Our row-crop and vegetable growers can no longer find drivers for the spraying season.
We want a cabless, battery-electric field spraying robot on wheels, with a tank and a folding boom.

1. Volume is 40 a year. Works cost should be about 45,000 euros, and tooling for our own parts at most 30,000 euros in all.
2. We build farm machinery in a small fabrication shop. We buy in our drives and have no moulding plant.
3. It sprays 8.5 m wide at 4.5 km/h, up to 400 litres a hectare, with nozzles every 500 mm. Nozzle height is set anywhere from 0.6 to 1.1 m above the soil.
4. It carries 300 litres of mix within a 350 kg payload. Empty mass is 750 kg, for our customers' trailers.
5. It runs in existing bare lanes, 1,900 mm apart at their centres and 550 mm wide. The crop between them stands up to 700 mm tall.
6. Full, it climbs and holds on a 12 degree slope of soft soil.
7. It turns round, boom folded, on a 6 m headland.
8. Folded, it passes a shed door 3.2 m wide and 2.5 m high.
9. One charge gives three hours of spraying. One person with a lift table can change the battery.
10. If the boom meets a post at working speed, it gives way and the robot stops.
11. Anyone can stop it from each corner or from a handset, and it stops for a person in front of it. No stop may depend on software or on any one wire.
12. It lives with mud, spray chemicals and hosing down.
13. It carries 20 litres of clean water to rinse itself in the field. The filter and the drain are worked from beside the machine.
14. It can be towed with a flat battery.

---

## What the lanes and the slope ask for

I size the drives for 1,206 kg loaded: 856 kg empty, which is my estimate of the finished machine, plus 350 kg. That is 2.96 kN a wheel on average, or 5.9 kN each when two diagonal wheels share everything.

- Climbing at 12 degrees with rolling resistance of 0.1: 11.8 kN × (0.208 + 0.098) = 3.6 kN. On 650 mm tyres that is about 295 N m at each of four wheels.
- Spraying: 75 m/min × 8.5 m at 400 L/ha = 25.5 L/min.
- Lane: nothing low may stand more than 275 mm from the lane's centre.

## Layout choices

| Question | Chosen | Rejected, and why |
|---|---|---|
| Driven wheels | four | two: 590 N m each, above a 400 N m reducer |
| Steered wheels | four, ±90 degrees | front pair, inner wheel at 40 degrees: the outer wheel's circle is about 9.8 m, on a 6 m headland |
| Wheel motor | upright, on a right-angle reducer | in line with the axle: 111 + 102 + 215 = 428 mm from the lane's centre |
| Boom lift | parallelogram on pins | upright slides: long faces to keep clean of mud and spray |
| Covers | folded sheet | moulded panels: several moulds would use up the tooling money at 40 a year |

The tank lies on the frame with its sump between the side rails, and the electronics and pump sit behind it. The battery hangs in a pod on the left, above the bare lane, where it can slide out sideways.

## A leg that fits its lane

Each leg stands on the outside of its tyre. An 8 mm web is milled to 6 mm between two seats. The hub housing bears on one and the wheel reducer on the other. With cheeks and shroud, the leg reaches from 100 mm inside the tyre's middle to 232 mm outside it, over the guard's screws.

The motor gives 4.8 N m × 80 × 0.9 = 345 N m, against 295 needed. At 4.5 km/h it turns at about 2,940 rpm, and a little faster on a tyre flattened by its load; it may run to 3,500. Its spring brake holds 5 × 80 = 400 N m, and the slope asks for 200.

The steering axis passes through the tyre's middle, so the wheel's upright load does not bend the kingpin. On level ground, scrubbing on the spot takes about 0.6 × 2.96 kN × 60 mm = 107 N m. With two diagonal wheels carrying everything it is 213 N m. The worm reducer is rated at 200 N m, so its maker must confirm that overload, or the robot must roll as it steers. The worm locks itself, so it needs no brake. With a flat battery it would also hold the wheels off straight under tow, so a 6 mm key turns the worm by hand. Its socket is at the worm's outer end, since the motor's far end carries its plug, and asks for 107 / (360 × 0.45) = 0.7 N m on level ground.

A side push of half the wheel load gives 1.48 kN × 0.906 m = 1.34 kN m at the kingpin's keyed seat. With 13.2 cm³ of section modulus that is about 100 MPa in heat-treated 42CrMo4, and double that on two diagonal wheels; I have yet to check fatigue at the keyway. The taper rollers stand 167 mm apart over their outer faces. The 30 mm bore takes the wheel motor's cables, so they twist on the steering axis instead of looping outside.

## Frame and tank

Fixed arms run out at 45 degrees from rails of 60 × 80 × 3 mm tube. Each arm is 120 mm wide, 80 mm high and 3 mm thick. At its root, 5.9 kN × 0.65 m = 3.8 kN m over 31 cm³ gives about 125 MPa in S355. Side push comes on top, and the root weld's fatigue life must be calculated with it.

The tank is the one large moulding: rotationally moulded polyethylene, bought from outside, with a floor that falls to a sump. It holds 300 litres and 5% of air.

## A boom that lifts, folds and gives way

Four 740 mm links carry the boom. The actuator's stroke moves the nozzle tips from 505 to 1,220 mm above the soil. For an estimated 70 kg of lift and boom it needs most force at the top: 687 N × 0.65 m / 0.217 m = 2.1 kN, of 4 kN rated.

A wing hangs on one upright pin, with bushes about 273 mm apart. Three times its weight, 400 N at 1.35 m, puts 2.0 kN on each bush.

The fold actuator turns a lever, and a self-centring gas strut takes the wing along. At least 2 kN × 93 mm = 186 N m is there at the lever for folding. A wing on a 12 degree slope asks for about 37 N m. The strut yields at 1.8 kN × 79 mm = 142 N m, or some 48 N at the tip. After 5 degrees a switch stops the robot, and the wing can give 40 degrees. If the strut bottoms, a brass pin shears.

## Liquid, power and the stop circuit

The pump gives 60 L/min. With 25.5 to the nozzles and 15 to the agitator, the rest returns to the tank. A 22 litre tank holds clean water. The suction filter, tank-valve lever and drain coupling sit under the right skirt.

The battery holds 51.2 V × 200 Ah = 10.2 kWh. Rolling takes 1.5 kW, or 2 kW at 75% efficiency. With 0.55 kW for the pump and 0.3 kW for electronics, that is about 3.6 hours.

Four buttons, the handset's receiver, a safety scanner and both wing switches feed a safety relay in two channels. Two separate relay paths each open a contactor, set the brakes on one side and remove torque from every driver. A third shuts the spray valves.

Drivers and computers stand in cases of IP65 or better, behind a splash wall. The seam of the deck's service lid drips into a drained gutter. The boom hose hangs free below the carrier as slack for the lift, and a smaller hose loops under each wing hinge.

## How the pieces are made

| Pieces | Material | Process, and what it asks |
|---|---|---|
| Frame, links, boom | S355 tube and plate | sawn or laser cut, welded in jigs; square cuts and few mitres |
| Leg brackets | S355 plate | laser cut, welded; seats milled afterwards, since welding pulls them |
| Steering and hub housings | ductile iron | sand cast, turned; round shapes and simple patterns |
| Kingpins, axles | 42CrMo4 | turned, milled, ground at seals and bearings |
| Covers, pod | aluminium 5052-H32 | laser cut, folded, welded where corners meet |
| Lift rails, clevises | S235 | folded, then reamed in line |
| Spray pipes | stainless steel 304 | sawn, drilled |
| Tank | HDPE | rotationally moulded; one mould |
| Shear pins | brass C360 | turned |

Bought parts include drives, actuators, struts, battery, pump, valves, nozzles, wheels, sensors and electronics.

## Building and servicing it

1. Weld and coat the frame. Fit the steering bearings and reducers.
2. Build each leg on the bench, then screw and dowel it to its kingpin. Add shroud and wheel.
3. Fit the equipment plate, splash wall and tanks.
4. Close the body, then fit the mast, corner covers and pod.
5. Pin on the lift and the centre boom, then hang and shim the wings. Boom and wings already carry their spray lines.

Once its guard is off, a shroud's outer face comes off alone for the wheel motor. The battery slides level over the pod's lip once the cover is off. For towing, a long 6 mm key reaches each brake through a plugged hole in the shroud, and each steering worm through one in the corner cover.

## Check against the brief

| Need | Verdict |
|---|---|
| 1, 2 Cost and tooling | not costed; quotes must settle it before release, and three more safety scanners will weigh on it; folded covers, welded tube, bought drives and a single tank mould serve it |
| 3 Width, nozzle height | met: 17 nozzles at 500 mm; 505 to 1,220 mm |
| 3 Speed and rate | met by calculation: about 2,940 rpm of 3,500 allowed; 60 L/min pump |
| 4 Tank and payload | met: 300 L of mix and 22 L of water weigh about 322 kg, of 350 kg allowed; drives sized with 350 kg aboard |
| 4 Empty mass | missed: about 856 kg, to be weighed; a battery cut to three hours saves only about 15 of the 106 kg too many, so I ask the buyer whether the trailers can carry it |
| 5 Lane and crop | fits with the wheels straight: legs reach 232 mm and the pod's hangers 250 mm from the lane's centre, of 275 mm, so steering within 25 mm is to be tested; 851 mm under the filter |
| 6 Slope | climbing torque 345 against 295 N m; grip to be tested |
| 7 Headland | met: about 4.8 m swept |
| 8 Door | missed as drawn: it fits, at 2.82 m wide and 2.16 m high, but the door posts stand inside the scanner's 3.8 m field and stop it |
| 9 Three hours | to be tested; estimate 3.6 h |
| 9 Battery change | to be tested: it slides out level, but one person must pull 88 kg |
| 10 Post | wings to be tested; missed at the ends of the centre boom, which are rigid |
| 11 Stop buttons, handset, wiring | met: four buttons and a receiver, whose handset is not drawn; two channels |
| 11 Person ahead | missed over the full width: the scanner's field is 3.8 m; its far edge also passes about 0.8 m up, over anyone crouching low, so a sensor that tells them from crop must be found |
| 12 Washing | to be tested |
| 13 Clean water, access | met: 22 L; filter and drain under the right skirt |
| 14 Towing | missed as drawn: the frame needs a towing eye at each end; legs turn straight and brakes release by hand; tow to be tested, at 5 km/h at most to spare the motors |

These weak spots stay open:

- The outer 2.4 m of boom on each side relies on the wing switches, and no safety sensor looks behind the robot. A safety scanner at each front corner must widen the field to 8.5 m, and another must watch the rear; the relay's eight inputs are all taken, so it has to grow too. While safety switches prove both wings folded, the field must narrow to less than the shed door's 3.2 m. Still to be worked out are places where neither the legs nor the moving boom trip the scanners, and room in the bay for a relay with 8 + 3 + 2 = 13 inputs.
- A post within about 0.6 m of a hinge can bottom the strut and cost a shear pin. The centre boom's ends, just outside the legs, need break-away guards with stop switches, and so two more relay inputs, or proof that the scanner stops the robot short of a thin post.
- Hose loops hang up to about 110 mm below the nozzle tips, so they meet a tall crop first. With the tips below about 0.8 m they drag in a 700 mm crop, and need hangers that keep them up.
- Folded wings have no cradle and must be strapped for the road. Each needs an open-topped cradle that the lift lowers it into: a forgotten strap leaves only the strut's 48 N at the tip, and a latch would catch at every headland. Its arm has to reach some 500 mm past the flank, above the steered legs and clear of nozzles and pipe clips; how it joins the frame through the covers is still to be worked out.
- Before a tow, each leg that stopped off straight must be turned back by hand; at 360:1, a quarter turn of the leg takes up to 90 turns of the key. Under tow, the worms still hold the wheels at the angle where the key left them, so the tyres scrub sideways in every bend; the load this puts on the worms has to be calculated.

I have yet to draw the scanners with their larger relay and folded-wing switches, the cradles, the towing eyes, the hose hangers, the sensor for people crouching and any guards for the centre boom in the model below. I will not release it for building without them all, nor before the buyer has answered about the trailers.

design.py (build123d, millimetres) builds the pieces and their assembly, and ends with product, the parts list, where each made piece names the folder of its shop programs. Its other words: bodies: what moves as one, the first standing still; joins: how the copies of a body hold; joints: a tree, each at 0 in the pose drawn; stops: copies that meet at the end of a range; loops: pins that close a linkage; couples: gears, screws, belts and cables; rolls: how it runs on the floor; cables: drawn only; order: each copy with the way it comes from, and how far; show: about six seconds of the product at work; along: threaded on before the wire is fixed; carries: the load of its use; yearly: how many are made in a year; spec: the ratings, loads, sizes and flows of such a product; drives: what moves each axis; tools: tool points with their payload. Part 1 of 6:

FILE: design.py
"""Field spraying robot: four steered and driven wheel legs, a 300 litre tank, a lifting and folding 8.5 m boom."""
from functools import cache
from math import asin, atan2, ceil, cos, degrees, hypot, radians, sin, tan

from build123d import *


# ---- Chassis. The boom is at the rear, -y.
track, wheelbase = 1900, 2100
tyre_d, tyre_w, rim_d, rim_w, lug_pairs, lug_h = 650, 170, 305, 127, 18, 24
axle_z = tyre_d / 2
arm_angle = 45
clear = {3: 3.4, 4: 4.5, 5: 5.5, 6: 6.6, 8: 9, 10: 11, 12: 13.5, 16: 17.5}  # ISO 273 medium
pitch = {3: 0.5, 4: 0.7, 5: 0.8, 6: 1, 8: 1.25, 10: 1.5, 12: 1.75, 16: 2}
rivet_nuts = {6: (9, 11, 14, 8), 8: (11, 13, 17, 10)}  # countersunk: hole, head, length as set, thread
skin, lead_in, clinch_hole = 2, 1, 6.4

# ---- Outside of the body
deck_z, hood_z, skirt_z = 1475, 1422, 1035
side_in, deck_half, skirt_half, body_end = 545, 700, 790, 1030
wall_y, deck_rear, step_y, nose_y = -960, -975, 330, 1280
arm_notch_y, arm_notch_z, cap_notch_x = 690, 1280, 715  # ways for the arms
louvre_x, louvre_z, louvre_pitch, louvre_count, louvre_size = 620, 1345, 30, 4, (104, 12)
hatch = (-420, 0, 1075, 1428)
lamp_spots, harness_spot = [(170, 1350), (335, 1350)], (385, 1270)
handle_size, handle_screws, side_handle_y, side_handle_z = (120, 56), 90, -495, 1360
duct_half, duct_rear, duct_front, duct_h, duct_foot, duct_slot, duct_pitch, duct_slots = 480, 190, 295, 52, 35, (76, 20), 130, 7
eye_x, eye_y = 650, 750
scanner_x, scanner_y, scanner_d, scanner_h, scanner_foot = 622, 965, 124, 92, 30
safety_size, safety_screws, safety_tilt = (100, 100, 85), 130, 8  # safety scanner under the nose
antenna_x, antenna_y, antenna_d, antenna_post_h, antenna_lead = 655, -295, 150, 125, 45
antenna_plate = (76, 140, 6)  # stiffener under the deck
service_half, service_ys, service_seam, service_screw_xs = 480, (-670, -130), 1, (-400, 0, 400)  # flush lid over the electronics
gutter_out, gutter_in, gutter_deep, gutter_ledge, service_lip, service_screw_in = 15, 30, 25, 13, 15, 14  # gutter under the lid's seam
standoff_d, gutter_drain, gutter_drain_spot, sponge, sponge_gap = 7.1, (16, 2, 32), (2, -100), 6, 4.2  # each sponge seal is squeezed by 30%
side_camera_spots = {-1: (-795, 90), 1: (660, -55)}
lid_x, lid_y, lid_d = 155, 930, 130
hand_hole_x, hand_hole_y, hand_hole = 470, 1200, (76, 26)
radio_spot, radio_size, puck_spot = (-30, 780), (110, 220, 48), (10, 975)
mast_y, mast_d, mast_wall, mast_top, mast_foot, mast_screws = -790, 40, 3, 2160, (90, 130, 8), (50, 90)
mast_plate, camera_screws, camera_reach, dome_d, dome_top, dome_rim, ball_d = (150, 220, 6), (76, 130), 222, 220, 2020, 1827, 176
ground_plate, ground_x, ground_y, ball_spot = (310, 110), -125, -910, (-175, -880)
console_x, console_half, console_top, console_low, console_root, console_chamfer = 845, 275, 1468, 1212, 1175, 14
window_y, window_z, window_pitch, window_count, window_size = -35, 1362, 88, 4, (48, 136)
display_size, display_glass, display_screws, button_spot, bezel_chamfer = (380, 160, 36), (326, 136), (356, 110), (215, 1282), (90, 36)
reset_spot = (-238, 1252)
pod_x, pod_half, pod_low, pod_knee, pod_top, pod_shelf, pod_root_z, pod_back, pod_sheet, pod_lip = 1095, 472, 655, 910, 1045, (995, 860), 1162, 740, 3, 17
pod_handle_y, pod_handle_z, pod_screw_y, pod_screw_z, pod_bar_x = 200, 846, 397, 742, 930
isolator_x, isolator_z, isolator_hole, isolator_screws = 900, 985, 59, 55  # in the pod's front end
fuse_x, fuse_size, fuse_screws = 975, (30, 92, 22), 76  # the charging lead's fuse, inside that end
pod_runner, pod_tab, drain_slot, pod_seal = (335, 80, 15), (82, 40), (60, 12), (4, 10)  # inside the pod

# ---- Corner covers, along each arm from its steering axis
cover_half, cover_top_half, cover_nose, cover_nose_half, cover_cheek = 160, 80, 185, 50, 65
cover_nose_z, cover_shoulder_z, cover_fall, cover_chamfer, cover_gap = 1195, 1270, 6, 30, 2.5
stop_u, panel_hole = 100, 22.5  # IEC 60947-5-1 22 mm devices
front_stop_at, front_stop_z = 105, 1140  # along the cheek of each front cover that looks forward
pan_t, pan_root, pan_screw_u, pan_screw_z, cheek_screw, cheek_screw_z = 3, -150, -100, 1065, 45, 1185  # pan under the cover

# ---- Leg shrouds, outward from the tyre's middle
shroud_out, shroud_in, shroud_web, shroud_half, shroud_foot_half = 218, -100, 107, 325, 120
shroud_top, shroud_knee, shroud_skirt, shroud_low, shroud_notch_r = 1000, 800, 715, 185, 45
shroud_lip, lip_screw, lip_screw_zs, slope_screw_zs = 36, 20, (840, 960), (330, 730)
shroud_slot = 124  # with its back off, a shroud draws outward past the kingpin
rib_x, rib_t, rib_low, rib_notch_half, rib_screw_y = 140, 3, 935, 70, 45  # the rib that holds a shroud's cap and ends to the leg
release_z = 645  # plugged hole before the brake's hand release
guard_t, guard_half, guard_gap, guard_zs, guard_slot = 8, 160, 70, (180, 240, 320), (24, 56)

# ---- Frame of welded tube; a section is (width, height, wall)
frame_z, rail_x = 1050, 460
rail_tube, arm_tube, post_tube, small_tube, keel_tube, outrigger_tube = (60, 80, 3), (80, 120, 3), (60, 40, 4), (40, 40, 3), (80, 40, 3), (40, 80, 3)
frame_top = frame_z + rail_tube[1]
rail_in, rail_out = rail_x - rail_tube[0] / 2, rail_x + rail_tube[0] / 2
frame_rear, frame_front = wall_y + skin, nose_y - skin
arm_y = wheelbase / 2 - (track / 2 - rail_out) * tan(radians(arm_angle))
arm_root, arm_tip = -(track / 2 - rail_out) / cos(radians(arm_angle)), -90
bearer_tube, front_bearer_tube, outrigger_y, outrigger_end_t = (40, 40, 2), (40, 60, 2), 450, 6
brace_t, brace_foot, brace_head = 6, 42, 70
bow_half, bow_top = 690, deck_z - skin
bow_ys = (frame_rear + small_tube[0] / 2, step_y - small_tube[0] / 2)
bow_screw_xs = (-620, -430, -250, 0, 250, 430, 620)
arm_plate_r, arm_plate_tail, arm_sole_t, arm_top_t, arm_web_t, arm_web_end = 100, (-170, 50), 12, 8, 4, 70
sleeve_d, eye_post_d, eye_post_hole, bow_post_d, tray_screw_zs, nose_screw_xs, hood_screw_xs = 16, 30, 30.25, 22, (790, 1005), (-350, -safety_screws / 2, safety_screws / 2, 350), (-380, 380)
plate_t, plate_half, plate_ys, plate_screw_ys = 6, 482, (-912, -150), (-860, -520, -200)
plate_top = frame_top + plate_t

# ---- Steering and wheel bearings: ISO 355 32011 and 30208 (bore, outside, width, cone, cup)
king_bearing, hub_bearing = (55, 90, 23, 23, 17.5), (40, 80, 19.75, 18, 16)
king_nut, hub_nut = (55, 75, 13.4, 2), (40, 56, 12.3, 1.5)  # self-locking shaft nuts GUK 11 and GUK 8: thread, outside, height, pitch
king_lock, hub_lock = (55, 75, 11, 2), (40, 58, 9, 1.5)  # DIN 981 lock nuts KM 11 and KM 8
king_washer, hub_washer, tongue_h = (55, 67, 81, 1.5, 8), (40, 50, 62, 1.25, 6), 2.5  # DIN 5406 MB 11 and MB 8: bore, face, over the tabs, thickness, tongue
king_seal, hub_seal = (68, 90, 10), (52, 80, 10)  # DIN 3760
king_key, wide_key, long_key = (14, 9, 45, 5.5, 3.8), (12, 8, 45, 5, 3.3), (10, 8, 70, 5, 3.3)  # DIN 6885: width, height, length, depth in shaft and in hub
key_corner, keyway_play = 0.5, 0.04
cone_grip, set_grip, cup_grip, hub_grip, slip, shoulder_r, hub_len = 0.02, 0.01, 0.03, 0.05, 0.02, 0.8, 58  # seats m5, k5 and N7; the hubs are shrunk on
leg_top, leg_top_t, leg_half, leg_web, leg_web_t, leg_cheek_t, leg_out, leg_in, leg_low = 865, 12, 85, 105, 6, 4, 213, -90, 210
seat_deep, hub_seat_top, reducer_seat = 1, 420, (156, 158, 11)  # the web's two seats, milled after welding and left bare; leg_web_t is what stays between them
motor_relief = (104, 310, 11)  # the reducer's seat runs on under its neck and the motor, which stand clear of the web: width, height above the axle, corner
dowel, hub_dowel_angle, bolt_washer = (8, 28), 27, (13, 24, 2.5)  # ISO 2338 and ISO 7089; two dowels in each of a leg's two joints take its torque
dowel_seat, rod_pin_seat = dowel[0] - 0.03, 3.98  # reamed for a press fit in the leg's plates and the valve rod; the mating holes are a slip fit
leg_cable_z, leg_cable_hole, bar_size, bar_zs, bar_screw_y = 795, 50, (30, 8), (226, 800), 50
leg_pcd, leg_screws, leg_flange_d, leg_flange_t, leg_pilot_d, leg_pilot_h, pilot_play = 130, 8, 160, 16, 80, 8, 0.5
wheel_pcd, wheel_screws, wheel_flange_d, wheel_flange_t, wheel_pilot_d, disc_t = 114.3, 5, 150, 14, 67, 5  # 5 x 114.3 wheel
king_collar, king_low, king_high, king_drive, king_end = 915, 950, 1117, 1232, 1254
king_drive_d, king_tip_d, king_bore = 50, 40, 30  # the wheel motor's lugs and plug pass the bore
king_barrel_d, king_flange_d, king_flange_t, king_pcd, king_screws, spigot_h, spigot_play = 108, 170, 12, 146, 6, 4, 1.5
axle_collar, axle_low, axle_high, axle_end, axle_drive_d = -16, 3, 92, 208, 35
hub_barrel_d, hub_flange_d, hub_flange_t, hub_pcd, hub_screws = 96, 176, 14, 150, 4
arm_top = frame_top + arm_top_t

# ---- Bought drives
steer_ratio, worm_offset, worm_z, worm_case_h, worm_input, worm_feet = 360, 63, 48, 92, -160, [(u, v) for u in (-76, 76) for v in (-38, 14)]
steer_motor = (60, 125, 50, 70, 14, 5)  # square, length, spigot, bolt circle, shaft, screw
wheel_ratio, bevel_case_w, bevel_input, bevel_axis = 80, 102, 170, 51
wheel_motor = (100, 215, 95, 115, 19, 8)
encoder_d, encoder_h, encoder_screws = 72, 13, 92

# ---- Tank and what stands on the equipment plate
tank_half, tank_ys, tank_top, tank_wall, tank_r, tank_side_r = 423, (-140, 1266), 1406, 5, 40, 30  # 300 litres and 5% of air
well_z, well_ys, rear_fall, front_fall = 1090, (170, 500), 5, 3.5  # the floor falls from both ends to the well round the sump
sump, sump_y, neck_d, neck_top, neck_hole, collar_hole = (240, 180, 70), 330, 144, 1436, 92, 160
sump_pad, sump_gap, strap_pad, strap_gap = (150, 22, 10), 8, (200, 36, 10), 7  # each pad is squeezed into its gap
sump_bearer_ys = [sump_y + s * (sump[1] / 2 + sump_gap + bearer_tube[0] / 2) for s in (-1, 1)]  # the sump hangs between them, and stops the tank
rear_bearer_y, front_bearer_ys = -60, (830, 1080)
rib_r, rib_deep, rib_xs, floor_rib_xs, floor_rib_ys = 50, 8, (-300, 0, 300), (-270, -90, 90, 270), ((-110, 180), (640, 1230))
outlet_spot, gauge_spot, jet_spot, socket_bore = (65, sump_y), (-65, sump_y), (0, 955), 42
return_spot, rinse_spot, riser_x = (150, -30), (150, 230), 525  # in the roof, above the liquid; their hoses rise outside the right rail
clean_y, clean_neck_d, clean_hole, clean_bore, clean_collar = 490, 264, 216, 204, 280  # flush hatch for cleaning by hand, ahead of the air duct
pipe_thread, small_thread = (33.25, 2.309), (20.96, 1.814)  # G1 and G1/2
strap_ys, strap_w = (100, 700), 40
flush_x, flush_size, flush_tray, flush_screws, flush_port_ys, flush_strap_y, webbing = 645, (130, 800, 250), (170, 50), 110, (20, 250), 150, (25, 1.5)
bracket_t, filter_x, filter_z, filter_screws = 3, 700, 975, 50  # the suction filter hangs under the right skirt
valve_bracket_x, drain_y, lever_x, rod_d, rod_hub_d, rod_pin = 750, 520, 790, 12, 24, (4, 24)  # the tank valve is worked and drained from there too
battery_size, battery_foot, battery_screws = (310, 760, 240), (280, 924, 6), (200, 880)
battery_x = pod_back + pod_sheet + battery_size[0] / 2
splash_x, splash_y, splash_left, splash_foot, splash_screw_xs, splash_screw_ys, splash_lamp = 130, -650, -470, 28, (-380, -140, 100), (-860, -720), (-70, 1295)
splash_glands = {"pump": (-380, 1350), "regulator": (-340, 1350), "antenna": (-175, 1400), "camera": (-115, 1400), "rinse valve": (70, 1390)}
pump_spot, pump_feet, rinse_valve_spot, regulator_spot = (-285, -730), (120, 120), (70, -730), (-60, -855)
case_spot, case_size, case_wall, case_floor, case_screws, gland_z, gland_len = (325, -285), (170, 140, 72), 3, 8, (152, 122), 52, 16
board_size, board_hole, board_t, spacer_h = (130, 100), 3.2, 1.6, 12
board_mounts = [(x, y) for x in (-59, 59) for y in (-44, 44)] + [(0, 4)]
board_terminals = {"24 V in": (-42, 38), "Computer": (-16, 38), "Switch": (6, 38), "Relay feeds": (38, 38), "Valves": (-42, -38), "Relay returns": (-17, -38), "Controller": (24, -38)}
box_ear, socket_d, socket_h, socket_row = 9, 17, 14, 36
# Terminals: across, height, and room in a row. M8 studs bear 250 A and M6 studs 120 A; M23 plugs bear 30 A, and M12 plugs 4 A, or 16 A with power contacts
terminal_kinds = {"M8": (24, 24, 36), "M6": (18, 20, 26), "M23": (28, socket_h, 34), "M12": (socket_d, socket_h, 24)}
# name: length, width, height, its rows of terminals, and each copy's (x, y, turn)
boxes = {
    "Wheel driver": (150, 96, 55, [["M6"] * 5, ["M12"] * 5], [(x, -500, -90) for x in (-370, -255, 255, 370)]),
    "Steering driver": (170, 44, 80, [["M23"] * 2 + ["M12"] * 4], [(x, -500, -90) for x in (-170, -110, 110, 170)]),
    "Contactor": (80, 64, 70, [["M8"] * 2, ["M12"]], [(x, -500, -90) for x in (-44, 44)]),
    "Power box": (330, 80, 60, [["M6"] * 4 + ["M8"] * 2 + ["M6"] * 4, ["M23"] * 3 + ["M8"] * 2 + ["M23"] * 3], [(10, -345, 0)]),
    "Converter": (150, 80, 45, [["M23"] * 2], [(310, -862, 0)]),
    "Controller": (170, 90, 42, [["M12"] * 6, ["M12"] * 5], [(-310, -345, 0)]),
    "Computer": (220, 110, 70, [["M12"] * 7], [(-290, -220, 0)]),
    "Receiver": (120, 100, 45, [["M12"] * 3], [(-55, -220, 0)]),
    "Switch": (150, 70, 32, [["M12"] * 6], [(125, -220, 0)]),
    "Actuator driver": (160, 90, 45, [["M23"] + ["M12"] * 5], [(310, -768, 0)]),
    "Safety relay": (160, 100, 60, [["M12"] * 6, ["M12"] * 6, ["M12"] * 5], [(310, -665, 0)]),
}

# ---- Boom lift
link_len, link_droop, link_spacing, jack_range = 740, 22, 240, (-45, 255)  # tips 0.5 to 1.2 m above the soil
link_tube, arch_tube = (40, 50, 2), (40, 40, 2)
fork_t, fork_gap, fork_reach, clevis_w, pin_d, pin_play = 5, 55, 47, 40, 20, 0.06
shim, keeper_size = (20.1, 28, 2.8), (8, 30, 8)  # a pack of shims is built up from 0 to 6 mm, and takes up 3 mm of the weldments' error either way
boss_d, boss_wall, boss_hole, boss_len = 31.75, 4.8, 32, 46  # 1 1/4 inch tube
bush, bush_grip = (23, 30, 1.5, 21.5), 0.06  # ISO 3547 flanged bush: housing, flange, flange height, length
pivot_y, pivot_z, link_tail = wall_y - fork_reach, 1425, 28
lift_rail_zs, rail_bolt_zs, spare_hole_zs = (1090, 1470), (1240, 1305, 1370), (1120, 1335)
arch_at, arch_h, arch_half, arch_angle = (240, 560), 208, 127, 32
eye_gap, eye_pin, lug_w, lug_reach = 30, 12, 36, 45  # forks for the actuators
lug_at, lug_h_up, jack_foot = 340, arch_h - arch_tube[1] / 2 - lug_reach, (-1200, 900)
carrier_y = pivot_y - link_len * cos(radians(link_droop))
carrier_z = pivot_z - link_len * sin(radians(link_droop))
jack_top = (pivot_y - lug_at * cos(radians(link_droop)) - lug_h_up * sin(radians(link_droop)), pivot_z - lug_at * sin(radians(link_droop)) + lug_h_up * cos(radians(link_droop)))
jack_len = hypot(jack_top[0] - jack_foot[0], jack_top[1] - jack_foot[1])

# ---- Boom; heights are from the middle of the boom tube
boom_tube, wing_tube, stay_tube, upright_tube = (40, 40, 2), (40, 40, 1.5), (40, 30, 1.5), (40, 50, 3)
boom_half_w, carrier_drop = boom_tube[0] / 2, 438
boom_y, boom_z = carrier_y - fork_reach - boom_half_w, carrier_z - carrier_drop
upright_top, top_bar_z, stay_start_z, stay_angle, scarf_tip = 480, 395, 380, 9.5, 9
centre_half, hinge_gap, boom_tip, hinge_post_top = 1258, 10, 4280, 275
wing_root = centre_half + hinge_gap
hinge_x, hinge_lug_t, hinge_play, boss_proud, wing_cap_d = wing_root + boom_half_w, 8, 0.5, 3, 54
hinge_post_foot = -boss_len / 2 - bush[2] - shim[2]  # a wing has a pack of shims under it and one over it, its fold lever a third
wing_post_top = hinge_post_top - hinge_play - shim[2] - bush[2] - boss_proud - fork_t
hinge_thread, hinge_washer = 12, (13, 37, 3)  # ISO 7093; the nut clamps it on the pin's shoulder
fold_z = hinge_post_top + hinge_lug_t + bush[2] + boss_len / 2
fold_foot, fold_pin, lever_rim = (830, -boom_half_w - fork_t - lug_reach), (1190, -100), 24
strut_pin, strut_foot, break_away = (1270, -80), (1657, -boom_half_w - lug_reach), 40  # a wing gives way by this angle, forward and back
finger_w, switch_r, switch_gap = 16, 105, 2.5  # a switch on each wing sees a finger of its fold lever until the wing gives way by 5 degrees
switch_d, switch_len, switch_nut, switch_tab = 12, 70, (17, 4), (36, 38, 5)
finger_angle = degrees(asin((boom_tube[0] + switch_tab[1]) / 2 / switch_r))
shear_neck, shear_head, e_clip = (3.2, 1), (18, 4), (9, 18.5, 1.1)  # two brass necks part at 3.7 kN; DIN 6799
fold_len = hypot(fold_pin[0] - fold_foot[0], fold_pin[1] - fold_foot[1])
gusset_t, gusset_leg, prop_x = 3, 70, 2235
nozzle_pitch, pipe_d, pipe_wall, pipe_drop, nozzle_hole, inlet_hole = 500, 20, 1.5, 50, 7, 10
centre_pipe_half, wing_pipe_xs, centre_inlet_x, wing_inlet_x = 1100, (1335, 4268), 125, 1385
centre_nozzles, wing_nozzles = [k * nozzle_pitch for k in range(-2, 3)], [k * nozzle_pitch for k in range(3, 9)]
centre_clips, wing_clips = [x + nozzle_pitch / 2 for x in centre_nozzles[:-1]], [x + nozzle_pitch / 2 - 15 for x in wing_nozzles]
valve_x, valve_z, valve_size, valve_screws, valve_pitch = 255, 300, (290, 70, 96), 200, 64
valve_hook_xs, valve_bolt_xs, stay_clip_xs, stay_clip_hole = (145, 310), (165, 228, 290), (830, 920), 6.5

LOW, HIGH = (Align.CENTER, Align.CENTER, Align.MIN), (Align.CENTER, Align.CENTER, Align.MAX)
X, Y, Z = Vector(1, 0, 0), Vector(0, 1, 0), Vector(0, 0, 1)


def side_x(z):
    """Half the body's width at height z."""
    return skirt_half - (z - skirt_z) * (skirt_half - deck_half) / (deck_z - skirt_z)


def stay_z(x):
    """Height of the stays' middle above the boom."""
    return stay_start_z - (x - rail_x - upright_tube[1] / 2) * tan(radians(stay_angle))


def swung(point, angle):
    """Where a point of a wing or its lever lies, turned forward about the hinge."""
    return Vector(hinge_x, 0) + (Vector(point) - Vector(hinge_x, 0)).rotate(Axis.Z, angle)


def facing(at, normal, x=None):
    """A place whose z is normal."""
    normal = Vector(normal).normalized()
    return Plane(at, x_dir=x or (X if abs(normal.X) < 1e-6 else Z.cross(normal)), z_dir=normal).location


def ring(pcd, count, start=0):
    return [(pcd / 2 * cos(radians(start + 360 * k / count)), pcd / 2 * sin(radians(start + 360 * k / count))) for k in range(count)]


def grid(dx, dy, x=0, y=0):
    return [(x + i * dx / 2, y + j * dy / 2) for i in (-1, 1) for j in (-1, 1)]


def pair(dx, x=0, y=0):
    return [(x - dx / 2, y), (x + dx / 2, y)]


# ================================================================ Features


def holes(face, spots, d, depth):
    """Holes into the piece being built, from the face at that place."""
    with Locations(*[face * Pos(*spot) for spot in spots]):
        Cylinder(d / 2, depth, align=HIGH, mode=Mode.SUBTRACT)


def tapped(face, d, depth, drilled):
    """A blind thread on its tap drill's hole."""
    core = (d - pitch[d]) / 2
    holes(face, [(0, 0)], d, depth)
    add(face * turned([(0, 0), (core, 0), (core, -drilled), (0, -drilled - core / tan(radians(59)))]), mode=Mode.SUBTRACT)


def nut_holes(face, spots, d, wall):
    """Countersunk holes for rivet nuts."""
    r, head = rivet_nuts[d][0] / 2, rivet_nuts[d][1] / 2
    add([face * Pos(*spot) * turned([(0, 0), (head, 0), (r, r - head), (r, -wall), (0, -wall)]) for spot in spots], mode=Mode.SUBTRACT)


def windows(face, spots, size, r, depth):
    """Round-cornered openings into the piece being built."""
    with BuildSketch(Plane(face)) as openings:
        with Locations(*spots):
            RectangleRounded(*size, r)
    extrude(openings.sketch, -depth, mode=Mode.SUBTRACT)


def block(at, size, r=0, align=LOW, mode=Mode.ADD):
    """A block on the piece being built, its upright edges rounded."""
    with BuildSketch(Plane(at * Pos(0, 0, 0 if align == LOW else -size[2]))) as plan:
        RectangleRounded(size[0], size[1], r) if r else Rectangle(size[0], size[1])
    extrude(plan.sketch, size[2], mode=mode)


def stub(at, d, h, mode=Mode.ADD):
    """A round boss on the piece being built."""
    with Locations(at):
        Cylinder(d / 2, h, align=LOW, mode=mode)


def outline(points, plane=Plane.XY, r=0):
    with BuildSketch(plane) as shape:
        with BuildLine():
            Polyline(*points, close=True)
        make_face()
        if r:
            fillet(shape.vertices(), r)
    return shape.sketch


def turned(profile):
    """The solid of (radius, z) points about z."""
    return Solid.revolve(Face(Wire.make_polygon([(r, 0, z) for r, z in profile])), 360, Axis.Z)


def tube_radius(section):
    return 2 * section[2]


def tube(section, length, start=0, end=0):
    """Rectangular tube along x from 0; start and end lean the cuts by that angle toward +x at the top."""
    w, h, wall = section
    with BuildSketch(Plane.YZ.offset(-h)) as profile:
        RectangleRounded(w, h, tube_radius(section))
        RectangleRounded(w - 2 * wall, h - 2 * wall, tube_radius(section) - wall, mode=Mode.SUBTRACT)
    extrude(profile.sketch, length + 2 * h)
    split(bisect_by=Plane((0, 0, 0), z_dir=(1, 0, -tan(radians(start)))), keep=Keep.TOP)
    split(bisect_by=Plane((length, 0, 0), z_dir=(1, 0, -tan(radians(end)))), keep=Keep.BOTTOM)


def flanged(t, facets, parents, neighbours=(), r=None, relief=0):
    """Sheet metal on the outer faces of a shell. facets: corner points, anticlockwise from outside. Facet k + 1 is folded from
    facet parents[k]; other edges that facets share with each other or with neighbours are open corners, to be welded."""
    r = r or t
    loops = [[Vector(p) for p in facet] for facet in (*facets, *neighbours)]
    normals = [sum((a.cross(b) for a, b in zip(loop, loop[1:] + loop[:1])), Vector()).normalized() for loop in loops]
    folds = {(k + 1, parent) for k, parent in enumerate(parents)}
    walls, tangents = [], {}
    for i, loop in enumerate(loops[:len(facets)]):
        lines = []
        for a, b in zip(loop, loop[1:] + loop[:1]):
            way, back, fold = (b - a).normalized(), 0, None
            for j, other in enumerate(loops):
                for c, d in zip(other, other[1:] + other[:1]):
                    if j != i and max((p - a).cross(way).length for p in (c, d)) < 0.01 and min((c - a).dot(way), (b - a).length) - max((d - a).dot(way), 0) > 1:
                        half, convex = tan(radians(normals[i].get_angle(normals[j])) / 2), normals[i].cross(normals[j]).dot(way) > 0
                        fold = j if {(i, j), (j, i)} & folds else None
                        back = (r + t * convex) * half if fold is not None else t * half + 0.2 * (j < len(facets))
            lines.append((a + normals[i].cross(way) * back, way, fold))
        corners = [p + u * ((q - p).cross(v).dot(normals[i]) / u.cross(v).dot(normals[i])) for (p, u, _), (q, v, _) in zip(lines[-1:] + lines, lines)]
        tangents |= {(i, fold): ends for (_, _, fold), ends in zip(lines, zip(corners, corners[1:] + corners[:1]))}
        walls.append(Solid.extrude(Face(Wire.make_polygon(corners)), normals[i] * -t))
    for child, parent in folds:
        (a, b), (c, d), n = tangents[parent, child], tangents[child, parent], normals[parent]
        way, hinge = (b - a).normalized(), n.cross(normals[child]).normalized()
        a, b = a + way * (max((d - a).dot(way), 0) + relief), a + way * (min((c - a).dot(way), (b - a).length) - relief)
        centre = a + n * (-(r + t) if hinge.dot(way) > 0 else r)
        walls.append(Solid.revolve(Face(Wire.make_polygon([a, b, b - n * t, a - n * t])), n.get_angle(normals[child]), Axis(centre, hinge)))
    add(walls)


def strips(section, y0, y1):
    """Facets of a sheet folded along y; section: (x, z) points, the outside to the left of their way."""
    return [[(a[0], y0, a[1]), (b[0], y0, b[1]), (b[0], y1, b[1]), (a[0], y1, a[1])] for a, b in zip(section, section[1:])]


def other_hand(part):
    with BuildPart() as twin:
        add(part)
        mirror(about=Plane.XZ, mode=Mode.REPLACE)
    return twin.part


# ================================================================ Covers of 5052 sheet

side_lean = Vector(deck_z - skirt_z, 0, skirt_half - deck_half).normalized()
inner_wall_h, deck_lip, cap_return, sensor_screws, cable_hole = 90, 25, 68, 40, 20  # the leads' plugs pass the hole
lip_ys, frame_mid = (bow_ys[0] + 26, bow_ys[1] - 26), frame_z + rail_tube[1] / 2


def side_face(y, z):
    return facing((side_x(z), y, z), side_lean)


def deck_face(x=0, y=0, z=deck_z):
    return Pos(x, y, z)


def make_side_panel(side):
    """One flank: the deck's edge strip, the sloping side with its ways for the arms, the lip beside the deck and the wall beside the hood."""
    end = body_end - skin
    top, = strips([(side_in, deck_z), (deck_half, deck_z)], -end, end)
    y0, y1, lip, low = step_y + 5, body_end - cap_return - 5, deck_z - deck_lip, deck_z - inner_wall_h
    wall = [(side_in, y, z) for y, z in [(lip_ys[0], lip), (lip_ys[0], deck_z), (y1, deck_z), (y1, low), (y0, low), (y0, lip)]]
    edge = [(end, deck_z), (-end, deck_z), (-end, arm_notch_z), (-arm_notch_y, arm_notch_z), (-arm_notch_y, skirt_z), (arm_notch_y, skirt_z), (arm_notch_y, arm_notch_z), (end, arm_notch_z)]
    with BuildPart() as panel:
        flanged(skin, [top, [(side_x(z), y, z) for y, z in edge], wall], [0, 0])
        block(deck_face(side_in, (lip_ys[1] + y0) / 2), (4 * skin, y0 - lip_ys[1], deck_lip), align=HIGH, mode=Mode.SUBTRACT)  # way for the front bow
        holes(side_face(0, frame_mid), pair(2 * outrigger_y), clear[6], skin)
        holes(deck_face(), [(eye_x, -eye_y), (eye_x, eye_y)], clear[16], skin)
        holes(deck_face(), [(bow_screw_xs[-1], y) for y in bow_ys] + pair(sensor_screws, scanner_x, scanner_y), clear[6], skin)
        holes(deck_face(), [(scanner_x, scanner_y - 30), (antenna_x, antenna_y + antenna_lead)], cable_hole, skin)
        holes(deck_face(), [(antenna_x, antenna_y)], clear[10], skin)
        holes(side_face(side_handle_y, side_handle_z), pair(handle_screws), clear[4], skin)
        if side > 0:
            holes(deck_face(), [side_camera_spots[1]], panel_hole, skin)
        else:
            windows(side_face(0, (console_root + console_top) / 2 + 12), [(0, 0)], (2 * console_half - 40, 250), 15, skin)
            mirror(about=Plane.YZ, mode=Mode.REPLACE)
    return panel.part


def make_side_panel_right():
    return make_side_panel(1)


def make_side_panel_left():
    return make_side_panel(-1)


def make_end_cap():
    """Louvred end of a flank; its outer face lies in y = 0 and looks toward -y."""
    low = arm_notch_z - 10
    edge = [(side_in, skirt_z), (cap_notch_x, skirt_z), (cap_notch_x, low), (side_x(low), low), (deck_half, deck_z), (side_in, deck_z)]
    cheek = [(side_in, cap_return, skirt_z), (side_in, 0, skirt_z), (side_in, 0, deck_z - skin - 3), (side_in, cap_return, deck_z - skin - 3)]
    with BuildPart() as cap:
        flanged(skin, [[(x, 0, z) for x, z in edge], cheek], [0])
        windows(facing((louvre_x, 0, louvre_z), -Y), [(0, k * louvre_pitch) for k in range(louvre_count)], louvre_size, 5, skin)
    return cap.part


def make_end_cap_mirrored():
    return other_hand(make_end_cap())


duct_screw_xs, duct_slot_z, camera_cable_spot = (-430, 430), deck_z + 28, (-115, -770)
duct_mid, duct_cable_slots, duct_cable_xs = (duct_rear + duct_front) / 2, (-3, -1), (-430, -100, -65)
deck_cable_spots = [camera_cable_spot, *[(x, duct_mid) for x in duct_cable_xs]]
service_size, service_y = (2 * service_half, service_ys[1] - service_ys[0]), sum(service_ys) / 2
gutter_places = {"Deck rib": [deck_face(0, y, deck_z - skin) * Rot(0, 0, turn) for y, turn in zip(service_ys, (90, -90))],
                 "Side gutter": [deck_face(s * service_half, service_y, deck_z - skin) * Rot(0, 0, 90 + 90 * s) for s in (-1, 1)]}
gutter_screws = {"Deck rib": [(service_screw_in, x) for x in service_screw_xs], "Side gutter": [(service_screw_in, 0)]}
service_screws = [tuple((place * Pos(*spot)).position)[:2] for name, spots in gutter_screws.items() for place in gutter_places[name] for spot in spots]
gutter_floor = Pos(0, 0, skin - gutter_deep)


def make_deck():
    half, (y0, y1) = side_in - 1, lip_ys
    top, = strips([(-half, deck_z), (half, deck_z)], deck_rear, step_y)
    left, _, right = strips([(-half, deck_z - deck_lip), (-half, deck_z), (half, deck_z), (half, deck_z - deck_lip)], y0, y1)
    with BuildPart() as deck:
        flanged(skin, [top, left, right], [0, 0])
        holes(deck_face(), [(x, y) for x in bow_screw_xs[1:-1] for y in bow_ys] + grid(*mast_screws, y=mast_y), clear[6], skin)
        holes(deck_face(), [(x, duct_rear - duct_foot / 2) for x in duct_screw_xs], clear[6], skin)
        holes(deck_face(), [ball_spot], panel_hole, skin)
        holes(deck_face(), deck_cable_spots, cable_hole, skin)
        windows(deck_face(), [(0, service_y)], service_size, 2, skin)
        windows(deck_face(0, duct_mid), pair(2 * 2 * duct_pitch), (2 * duct_pitch, 40), 15, skin)  # air outlets under the duct
    return deck.part


def gutter(half, screws):
    """One side of the frame under the lid's seam, drawn along y with the opening toward +x; its mitres are welded tight, and its ledge carries the seal."""
    ledge, low = -sponge_gap - skin, -gutter_deep
    section = [(gutter_in + gutter_ledge, ledge), (gutter_in, ledge), (gutter_in, low), (-gutter_out, low), (-gutter_out, 0)]
    mitred = [[(x, y * (half - x - back), z) for x, y, z in facet] for facet, back in zip(strips(section, -1, 1), (0, 0, 0, skin))]
    flanged(skin, mitred, [0, 1, 2])
    holes(gutter_floor, screws, standoff_d, skin)


def make_deck_rib():
    """Stiffens a long edge of the deck's opening, and is its gutter"""
    with BuildPart() as rib:
        gutter(service_half, gutter_screws["Deck rib"])
    return rib.part


def make_side_gutter():
    with BuildPart() as side:
        gutter(service_size[1] / 2, gutter_screws["Side gutter"])
        holes(gutter_floor, [gutter_drain_spot], gutter_drain[0], skin)
    return side.part


def make_gutter_drain():
    d, wall, length = gutter_drain
    return make_sleeve(d - 2 * wall, d, length)


def make_lid_seal():
    (w, h), wide = [size - 2 * (gutter_in + skin) for size in service_size], 10
    with BuildPart() as seal:
        block(Pos(), (w, h, sponge), 2)
        block(Pos(), (w - 2 * wide, h - 2 * wide, sponge), 1, mode=Mode.SUBTRACT)
    return seal.part


def make_service_lid():
    """Lies flush in the deck over fuses, drivers and computers, on standoffs outside its seal; its lips drip into the gutter"""
    x, y0, y1 = service_half - service_seam, service_ys[0] + service_seam, service_ys[1] - service_seam
    top = [(-x, y0, deck_z), (x, y0, deck_z), (x, y1, deck_z), (-x, y1, deck_z)]
    lips = [[b, a, (*a[:2], deck_z - service_lip), (*b[:2], deck_z - service_lip)] for a, b in zip(top, top[1:] + top[:1])]
    with BuildPart() as lid:
        flanged(skin, [top, *lips], [0] * 4)
        holes(deck_face(), service_screws, clear[5], skin)
    return lid.part


def make_antenna_plate():
    """Spreads a knock on the antenna post over the flank's sheet"""
    with BuildPart() as plate:
        block(Pos(), antenna_plate, 8, HIGH)
        holes(Pos(), [(0, 0)], clear[10], antenna_plate[2])
        holes(Pos(), [(0, antenna_lead)], cable_hole + 8, antenna_plate[2])
    return plate.part


def make_air_duct():
    """The slotted hat across the deck, through which the electronics bay breathes; drawn along y."""
    foot, top = deck_z + skin, deck_z + duct_h
    section = [(duct_rear - duct_foot, foot), (duct_rear, foot), (duct_rear, top), (duct_front, top), (duct_front, foot), (duct_front + duct_foot, foot)]
    with BuildPart() as duct:
        flanged(skin, strips(section, -duct_half, duct_half), [0, 1, 2, 3])
        windows(facing((duct_rear, 0, duct_slot_z), -X), [((k - duct_slots // 2) * duct_pitch, 0) for k in range(duct_slots)], duct_slot, duct_slot[1] / 2 - 1, skin)
        holes(Pos(0, 0, foot), [(bow_ys[1], x) for x in bow_screw_xs[1:-1]] + [(duct_rear - duct_foot / 2, x) for x in duct_screw_xs], clear[6], skin)
    return duct.part


hood_lip, hood_screw_z, radio_screws = 35, bow_top - small_tube[1] / 2, 160


def make_hood():
    """Front cover over the tank, with the nose wall and its cheeks"""
    h, z, low, top = side_in - 2, hood_z, skirt_z + 10, deck_z - 3
    lid = [(-h, step_y + skin, z), (h, step_y + skin, z), (h, nose_y, z), (-h, nose_y, z)]
    nose = [(h, nose_y, z), (h, nose_y, low), (-h, nose_y, low), (-h, nose_y, z)]
    lip = [(-h + 20, step_y + skin, top), (h - 20, step_y + skin, top), (h - 20, step_y + skin, z), (-h + 20, step_y + skin, z)]
    edge = [(step_y + 20, z), (step_y + 20, z - hood_lip), (body_end - 40, z - hood_lip), (body_end - 40, low), (nose_y, low), (nose_y, z)]
    with BuildPart() as hood:
        flanged(skin, [lid, nose, lip, [(h, y, v) for y, v in edge], [(-h, y, v) for y, v in edge[::-1]]], [0, 0, 0, 0])
        holes(Pos(0, 0, z), pair(2 * lid_x, y=lid_y), collar_hole, skin)
        holes(Pos(0, 0, z), [(0, clean_y)], clean_collar, skin)
        holes(Pos(*radio_spot, z) * Rot(0, 0, 90), pair(radio_screws), clear[4], skin)
        holes(Pos(0, 0, z), [puck_spot], clear[6], skin)
        windows(Pos(0, 0, z), pair(2 * hand_hole_x, y=hand_hole_y), hand_hole, hand_hole[1] / 2 - 1, skin)
        holes(facing((0, nose_y, frame_mid), Y), [(x, 0) for x in nose_screw_xs], clear[6], skin)
        holes(facing((0, step_y + skin, hood_screw_z), Y), [(x, 0) for x in hood_screw_xs], clear[6], skin)
    return hood.part


wall_screw_spots = [(x, hood_screw_z) for x in (-380, 60, 380)] + [(x, frame_mid) for x in (60, 380)]


def make_rear_wall():
    x0, x1, z0, z1 = hatch
    face = facing((0, wall_y, 0), -Y)
    with BuildPart() as wall:
        windows_at = ((x0 + x1) / 2, (z0 + z1) / 2)
        block(face * Pos(0, (skirt_z + bow_top) / 2), (2 * side_in - 4, bow_top - skirt_z, skin), 3, HIGH)
        windows(face, [windows_at], (x1 - x0, z1 - z0), 12, skin)
        holes(face, [(s * rail_x, z) for s in (-1, 1) for z in rail_bolt_zs], clear[10], skin)
        holes(face, wall_screw_spots, clear[6], skin)
        holes(face, [*lamp_spots, harness_spot], panel_hole, skin)
    return wall.part


def make_ground_plate():
    with BuildPart() as plate:
        block(Pos(ground_x, ground_y, deck_z), (*ground_plate, skin), 6)
        holes(deck_face(z=deck_z + skin), [(x, bow_ys[0]) for x in bow_screw_xs[2:4]], clear[6], skin)
        holes(deck_face(z=deck_z + skin), [ball_spot], panel_hole, skin)
    return plate.part


def console_face(y=0, z=0):
    """On the console as it is drawn, on the +x side."""
    return facing((console_x, -y, z), X)


def make_console():
    """The bulge for the control panel, welded to the left flank."""
    stand = 0.6
    section = [(side_x(console_top) + stand, console_top), (console_x - console_chamfer, console_top), (console_x, console_top - console_chamfer), (console_x, console_low), (side_x(console_root) + stand + 0.6, console_root)]
    with BuildPart() as console:
        flanged(skin, strips(section, skin - console_half, console_half - skin), [0, 1, 2])
        windows(console_face(window_y, window_z), [(0, 0)], display_glass, 5, skin)
        holes(console_face(window_y, window_z), grid(*display_screws), clear[4], skin)
        holes(console_face(), [(-y, z) for y, z in (button_spot, reset_spot)], panel_hole, skin)
        holes(Rot(0, 0, 180) * Pos(0, 0, console_top), [side_camera_spots[-1]], panel_hole, skin)
    return console.part


def make_console_end():
    edge = [(side_x(console_top), console_top), (console_x - console_chamfer, console_top), (console_x, console_top - console_chamfer), (console_x, console_low), (side_x(console_root), console_root)]
    with BuildPart() as end:
        extrude(outline(edge, Plane.XZ), skin / 2, both=True)
    return end.part


def make_bezel():
    """Black face of the control panel, with a window for each readout."""
    h, z0, z1, (dy, dz) = console_half, console_low + 4, console_top - console_chamfer - 2, bezel_chamfer
    face = console_face() * Pos(0, 0, skin)
    with BuildPart() as bezel:
        extrude(outline([(-h, z1), (-h, z0 + dz), (-h + dy, z0), (h, z0), (h, z1 - dz), (h - dy, z1)], Plane(console_face()), 6), skin)
        windows(face * Pos(-window_y, window_z), [((k - (window_count - 1) / 2) * window_pitch, 0) for k in range(window_count)], window_size, 8, skin)
        holes(face * Pos(-window_y, window_z), grid(*display_screws), clear[4], skin)
        holes(face, [(-y, z) for y, z in (button_spot, reset_spot)], panel_hole, skin)
    return bezel.part


pod_section = [(side_x(pod_root_z) + 2, pod_root_z), (pod_shelf[1], pod_top), (pod_shelf[0], pod_top), (pod_x, pod_knee), (pod_x, pod_low)]
pod_slope = facing(((pod_shelf[0] + pod_x) / 2, 0, (pod_top + pod_knee) / 2), (pod_top - pod_knee, 0, pod_x - pod_shelf[0]))
pod_in = pod_half - pod_sheet
socket_screws, socket_hole = 64, 40


def make_pod_cover():
    with BuildPart() as cover:
        flanged(skin, strips(pod_section, -pod_half, pod_half), [0, 1, 2])
        holes(facing((pod_x, 0, pod_screw_z), X), pair(2 * pod_screw_y), clear[5], skin)
        holes(Pos(pod_bar_x, 0, pod_top) * Rot(0, 0, 90), pair(2 * pod_screw_y), clear[5], skin)
        holes(facing((pod_x, 0, pod_handle_z), X), [p for y in (-pod_handle_y, pod_handle_y) for p in pair(handle_screws, y)], clear[4], skin)
        holes(pod_slope, pair(socket_screws), clear[4], skin)
        holes(pod_slope, [(0, 0)], socket_hole, skin)
    return cover.part


def make_pod_tray():
    """Drained floor and back of the battery pod; its lip stays under the runners"""
    lip = pod_x - skin
    section = [(lip, pod_low + pod_lip), (lip, pod_low), (pod_back, pod_low), (pod_back, skirt_z - 5)]
    with BuildPart() as tray:
        flanged(pod_sheet, strips(section, -pod_in, pod_in), [0, 1], r=4)
        holes(facing((pod_back, 0, 0), -X), [(y, z) for y in (-outrigger_y, outrigger_y) for z in tray_screw_zs], clear[8], pod_sheet)
        windows(Pos((lip + pod_back) / 2, 0, pod_low + pod_sheet) * Rot(0, 0, 90), grid(680, lip - pod_back - 60), drain_slot, 5, pod_sheet)
    return tray.part


runner_x, runner_y, runner_top = (pod_x - skin + pod_back) / 2, pod_in - pod_runner[1] / 2, pod_low + pod_sheet + pod_runner[2]


def make_pod_runner():
    """The battery slides in and out on two of these, level with a lift table, and is screwed down on them"""
    with BuildPart() as runner:
        Box(*pod_runner)
        holes(Pos(0, 0, pod_runner[2] / 2), pair(battery_screws[0], battery_x - runner_x, battery_screws[1] / 2 - runner_y), 8, pod_runner[2])
    return runner.part


def make_pod_tab():
    """Takes a lower screw of the cover, beside the battery's way"""
    with BuildPart() as tab:
        block(Pos(pod_in - pod_screw_y - pod_tab[0] / 2, 0), (*pod_tab, pod_sheet), 2, HIGH)
        holes(Pos(), [(0, 0)], clinch_hole, pod_sheet)
    return tab.part


def make_pod_seal():
    """Sponge wedge under the cover's top edge; the flank squeezes it by 30%, and its run-off stays outside"""
    down = (Vector(pod_section[1]) - Vector(pod_section[0])).normalized()
    inward, rise = Vector(down.Y, -down.X), tan(radians(down.get_angle(Vector(side_lean.Z, -side_lean.X)))) / 0.7
    feet = [Vector(pod_section[0]) + inward * skin + down * at for at in pod_seal]
    tips = [foot + inward * at * rise for foot, at in zip(feet, pod_seal)]
    with BuildPart() as seal:
        extrude(outline([tuple(p)[:2] for p in feet + tips[::-1]], Plane.XZ), pod_in - 1, both=True)
    return seal.part


def make_pod_end():
    (x0, z0), gap = pod_section[0], skin + 0.5
    edge = [(pod_back, pod_low), (pod_x - gap, pod_low), (pod_x - gap, pod_knee - 1), (pod_shelf[0] - 1.5, pod_top - gap), (pod_shelf[1] - 1.5, pod_top - gap),
            (x0 + 2, z0 - 7), (side_x(z0 - 12) + 1, z0 - 12), (skirt_half + 2, skirt_z - 3), (pod_back, skirt_z - 3)]
    with BuildPart() as end:
        extrude(outline(edge, Plane.XZ), pod_sheet / 2, both=True)
    return end.part


def make_pod_front_end():
    face = facing((isolator_x, -pod_sheet / 2, isolator_z), -Y)
    with BuildPart() as end:
        add(make_pod_end())
        holes(face, [(0, 0)], isolator_hole, pod_sheet)
        holes(face, grid(isolator_screws, isolator_screws), clear[4], pod_sheet)
        holes(face * Pos(fuse_x - isolator_x, 0) * Rot(0, 0, 90), pair(fuse_screws), clear[4], pod_sheet)
    return end.part


def make_pod_bar():
    """Ties the pod's ends and takes the cover's upper screws"""
    with BuildPart() as bar:
        Box(2 * pod_in, *bar_size, align=HIGH)
        holes(Pos(), pair(2 * pod_screw_y), 5, bar_size[1])
    return bar.part


nose_slope = Vector(cover_shoulder_z - cover_nose_z, 0, cover_nose - cover_cheek).normalized()
stop_place = facing((stop_u, 0, cover_nose_z + (cover_nose - stop_u) * nose_slope.X / nose_slope.Z), nose_slope)
cheek_way = Vector(cover_nose - cover_cheek, cover_nose_half - cover_half).normalized()
cover_plan = [(-600, -cover_half), (cover_cheek, -cover_half), (cover_nose, -cover_nose_half), (cover_nose, cover_nose_half), (cover_cheek, cover_half), (-600, cover_half)]


def cheek_face(side, at, z):
    return facing((cover_cheek + cheek_way.X * at, side * (cover_half + cheek_way.Y * at), z), (-cheek_way.Y, side * cheek_way.X, 0))


def worm_way(side):
    """Where a key goes through a corner cover to the steering worm."""
    return cheek_face(side, (worm_offset - cover_half) / cheek_way.Y, arm_top + worm_z)


cover_screws = [facing((pan_screw_u, s * cover_half, pan_screw_z), Y * s) for s in (-1, 1)] + [cheek_face(s, cheek_screw, cheek_screw_z) for s in (-1, 1)]


def arm_place(sx, sy):
    """At a steering axis on the floor, x outward along the arm."""
    return Pos(sx * track / 2, sy * wheelbase / 2) * Rot(0, 0, degrees(atan2(sy * sin(radians(arm_angle)), sx * cos(radians(arm_angle)))))


@cache
def cover_facets():
    """Roof (top, two chamfers, nose) and skirt (five upright faces) of the right rear corner cover, trimmed to the body."""
    fall, lean = tan(radians(cover_fall)), tan(radians(cover_chamfer))
    shoulder = Vector(cover_cheek, 0, cover_shoulder_z)
    roof = [Plane(shoulder + Z * (cover_half - cover_top_half) * lean, z_dir=(fall, 0, 1)), *[Plane(shoulder + Y * s * cover_half, z_dir=(fall, s * lean, 1)) for s in (-1, 1)], Plane(shoulder, z_dir=nose_slope)]
    flank = [(0, skirt_z - 10), (side_x(skirt_z - 10) + cover_gap, skirt_z - 10), (deck_half + cover_gap, deck_z), (0, deck_z)]
    with BuildPart() as hull:
        extrude(outline(cover_plan, Plane.XY.offset(skirt_z)), deck_z - skirt_z)
        for plane in roof:
            split(bisect_by=plane, keep=Keep.BOTTOM)
        extrude(arm_place(1, -1).inverse() * outline(flank, Plane.XZ.offset(body_end + cover_gap)), 2 * body_end, dir=Y.rotate(Axis.Z, arm_angle), mode=Mode.SUBTRACT)
    walls = [Plane((*a, 0), z_dir=(b[1] - a[1], a[0] - b[0], 0)) for a, b in zip(cover_plan, cover_plan[1:])]

    def corners(plane):
        face = max((f for f in hull.faces() if f.normal_at().dot(plane.z_dir) > 0.9999 and abs(plane.to_local_coords(f.center()).Z) < 0.01), key=lambda f: f.area)
        points = [edge @ 0 for edge in face.outer_wire().order_edges()]
        return points if sum((a.cross(b) for a, b in zip(points, points[1:] + points[:1])), Vector()).dot(plane.z_dir) > 0 else points[::-1]

    return [corners(p) for p in roof], [corners(p) for p in walls]


def make_corner_roof():
    roof, skirt = cover_facets()
    with BuildPart() as part:
        flanged(skin, roof, [0, 0, 0], skirt)
        holes(stop_place, [(0, 0)], panel_hole, skin)
    return part.part


def make_corner_skirt(worm_side=1):
    """The worm lies on the same side of every arm, so the other hand starts from -1."""
    roof, skirt = cover_facets()
    with BuildPart() as part:
        flanged(skin, skirt, [0, 1, 2, 3], roof)
        holes(worm_way(worm_side), [(0, 0)], panel_hole, skin)
        for screw in cover_screws:
            holes(screw, [(0, 0)], clear[5], skin)
    return part.part


def make_corner_roof_mirrored():
    return other_hand(make_corner_roof())


def make_corner_skirt_mirrored():
    return other_hand(make_corner_skirt(-1))


def make_front_skirt(worm_side=1):
    with BuildPart() as part:
        add(make_corner_skirt(worm_side))
        holes(cheek_face(-1, front_stop_at, front_stop_z), [(0, 0)], panel_hole, skin)
    return part.part


def make_front_skirt_mirrored():
    return other_hand(make_front_skirt(-1))


shroud_way = Vector(0, shroud_half - shroud_foot_half, shroud_knee - shroud_low).normalized()  # up a sloping end


def shroud_y(z, inset=0):
    """Half the shroud's length on the slope at height z, that far inside its skin."""
    return shroud_foot_half + ((z - shroud_low) * shroud_way.Y - inset) / shroud_way.Z


def shroud_slope(side, x, z):
    """On a sloping end of the shroud; its y points down on the +y side and up on the other."""
    return facing((x, side * shroud_y(z), z), (0, side * shroud_way.Z, -shroud_way.Y))


def other_end(facet):
    return [(x, -y, z) for x, y, z in facet[::-1]]


def shroud_facets():
    """The upright and the sloping part of the end toward +y, and the top."""
    o, i, h, f = shroud_out, shroud_in, shroud_half, shroud_foot_half
    upper = [(o, h, shroud_knee), (i, h, shroud_knee), (i, h, shroud_top), (o, h, shroud_top)]
    lower = [(o, f, shroud_low), (i, f, shroud_low), (i, h, shroud_knee), (o, h, shroud_knee)]
    return upper, lower, [(i, -h, shroud_top), (o, -h, shroud_top), (o, h, shroud_top), (i, h, shroud_top)]


shroud_screws = [(y, z) for y in (-bar_screw_y, bar_screw_y) for z in bar_zs]
back_screws, face_screws = [{s: [facing((x, s * shroud_half, z), Y * s) for z in lip_screw_zs] for s in (-1, 1)} for x in (shroud_in + lip_screw, shroud_out - lip_screw)]
slope_screws = {s: [shroud_slope(s, shroud_out - lip_screw, z) for z in slope_screw_zs] for s in (-1, 1)}

def make_shroud():
    """The outer face; its lips lie inside the ends and the cap, which stay on the leg when it comes off for the wheel motor."""
    o, lip, h, top = shroud_out, shroud_out - shroud_lip, shroud_half - skin, shroud_top - skin - 1
    foot, knee = shroud_y(shroud_low, skin), shroud_knee + skin * (1 - shroud_way.Z) / shroud_way.Y
    face = [(o, -foot, shroud_low), (o, foot, shroud_low), (o, h, knee), (o, h, top), (o, -h, top), (o, -h, knee)]
    upper = [(o, h, knee + 10), (lip, h, knee + 10), (lip, h, top - 10), (o, h, top - 10)]
    lower = [(x, shroud_y(z, skin), z) for x, z in [(o, shroud_low + 10), (lip, shroud_low + 10), (lip, knee - 10), (o, knee - 10)]]
    roof = [(lip, 10 - h, top), (o, 10 - h, top), (o, h - 10, top), (lip, h - 10, top)]
    with BuildPart() as shroud:
        flanged(skin, [face, upper, lower, other_end(upper), other_end(lower), roof], [0] * 5)
        holes(facing((shroud_out, 0, 0), X), shroud_screws, clear[6], skin)
        holes(facing((shroud_out, 0, 0), X), [(0, release_z)], panel_hole, skin)
        for s in (-1, 1):
            for screw in face_screws[s] + slope_screws[s]:
                holes(screw, [(0, 0)], clinch_hole, 2 * skin)
    return shroud.part


def make_shroud_end():
    upper, lower, top = shroud_facets()
    with BuildPart() as end:
        flanged(skin, [upper, lower], [0], [top])
        windows(shroud_slope(1, shroud_web, shroud_skirt), [(-shroud_half, shroud_half)], (2 * shroud_half, 2 * shroud_half), shroud_notch_r, skin)  # the arch for the tyre
        for screw in back_screws[1] + face_screws[1] + slope_screws[1]:
            holes(screw, [(0, 0)], clear[5], skin)
    return end.part


def make_shroud_end_mirrored():
    return other_hand(make_shroud_end())


def make_leg_guard():
    """Takes the knocks at the foot of a shroud."""
    (low, notch, top), w, g = guard_zs, guard_half, guard_gap
    half, face = [(g - 15, notch), (g, top), (w, top), (w, low + 30), (w - 40, low)], facing((shroud_out + guard_t, 0, 0), X)
    with BuildPart() as guard:
        extrude(outline(half + [(-y, z) for y, z in half[::-1]], Plane(face), 18), guard_t, dir=-X)
        windows(face, pair(w + g + 20, y=top - 55), guard_slot, 11, guard_t)
        holes(face, pair(2 * bar_screw_y, y=bar_zs[0]), clear[6], guard_t)
    return guard.part


def make_shroud_cap():
    upper, _, cap = shroud_facets()
    with BuildPart() as top:
        flanged(skin, [cap], [], [upper, other_end(upper)])
        with BuildSketch(Plane.XY.offset(shroud_top)):
            with Locations((shroud_in, 0)):
                SlotCenterToCenter(-2 * shroud_in, shroud_slot)
        extrude(amount=-skin, mode=Mode.SUBTRACT)
    return top.part


rib_screws = pair(2 * rib_screw_y, y=leg_top - leg_top_t / 2)


def make_shroud_rib():
    """Welded under the cap and between the ends; its tongue is screwed to the leg's top plate"""
    h, top, tongue = shroud_half - skin, shroud_top - skin, rib_notch_half - 10
    half = [(h - 6, top), (h, top - 6), (h, rib_low), (2 * tongue, rib_low), (tongue, leg_top + 10), (tongue, leg_top - leg_top_t - 6)]
    face = facing((rib_x + rib_t, 0, 0), X)
    with BuildPart() as rib:
        extrude(outline(half + [(-y, z) for y, z in half[::-1]], Plane(face), 2), rib_t, dir=-X)
        holes(face, rib_screws, clear[6], rib_t)
    return rib.part


def make_shroud_back():
    """The inner wall; its lips lie inside the shroud."""
    i, lip, h, mid, knee, top = shroud_in, shroud_in + shroud_lip, shroud_half - skin, shroud_y(shroud_skirt) - skin - 1, shroud_knee + 4, shroud_top - skin - 1
    wall = [(i, mid, shroud_skirt), (i, -mid, shroud_skirt), (i, -h, knee), (i, -h, top), (i, h, top), (i, h, knee)]
    side = [(lip, h, knee + 10), (i, h, knee + 10), (i, h, top - 10), (lip, h, top - 10)]
    roof = [(i, 10 - h, top), (lip, 10 - h, top), (lip, h - 10, top), (i, h - 10, top)]
    with BuildPart() as back:
        flanged(skin, [wall, side, other_end(side), roof], [0, 0, 0])
        for screw in back_screws[-1] + back_screws[1]:
            holes(screw, [(0, 0)], clinch_hole, 2 * skin)
    return back.part


# ================================================================ Frame

rail_start = frame_rear + post_tube[1]
cross_ys = (frame_rear + rail_tube[0] / 2, -arm_y, arm_y, frame_front - rail_tube[0] / 2)
keel_start, keel_len = bow_ys[0] + small_tube[0] / 2, 210
bow_low, hanger_top = bow_top - small_tube[1], frame_top - outrigger_tube[1]
bow_thread, eye_thread, post_thread, key_hole = (10, 24, 30), (16, 32, 40), (10, 22, 28), 18  # a blind thread is (size, depth, depth drilled)
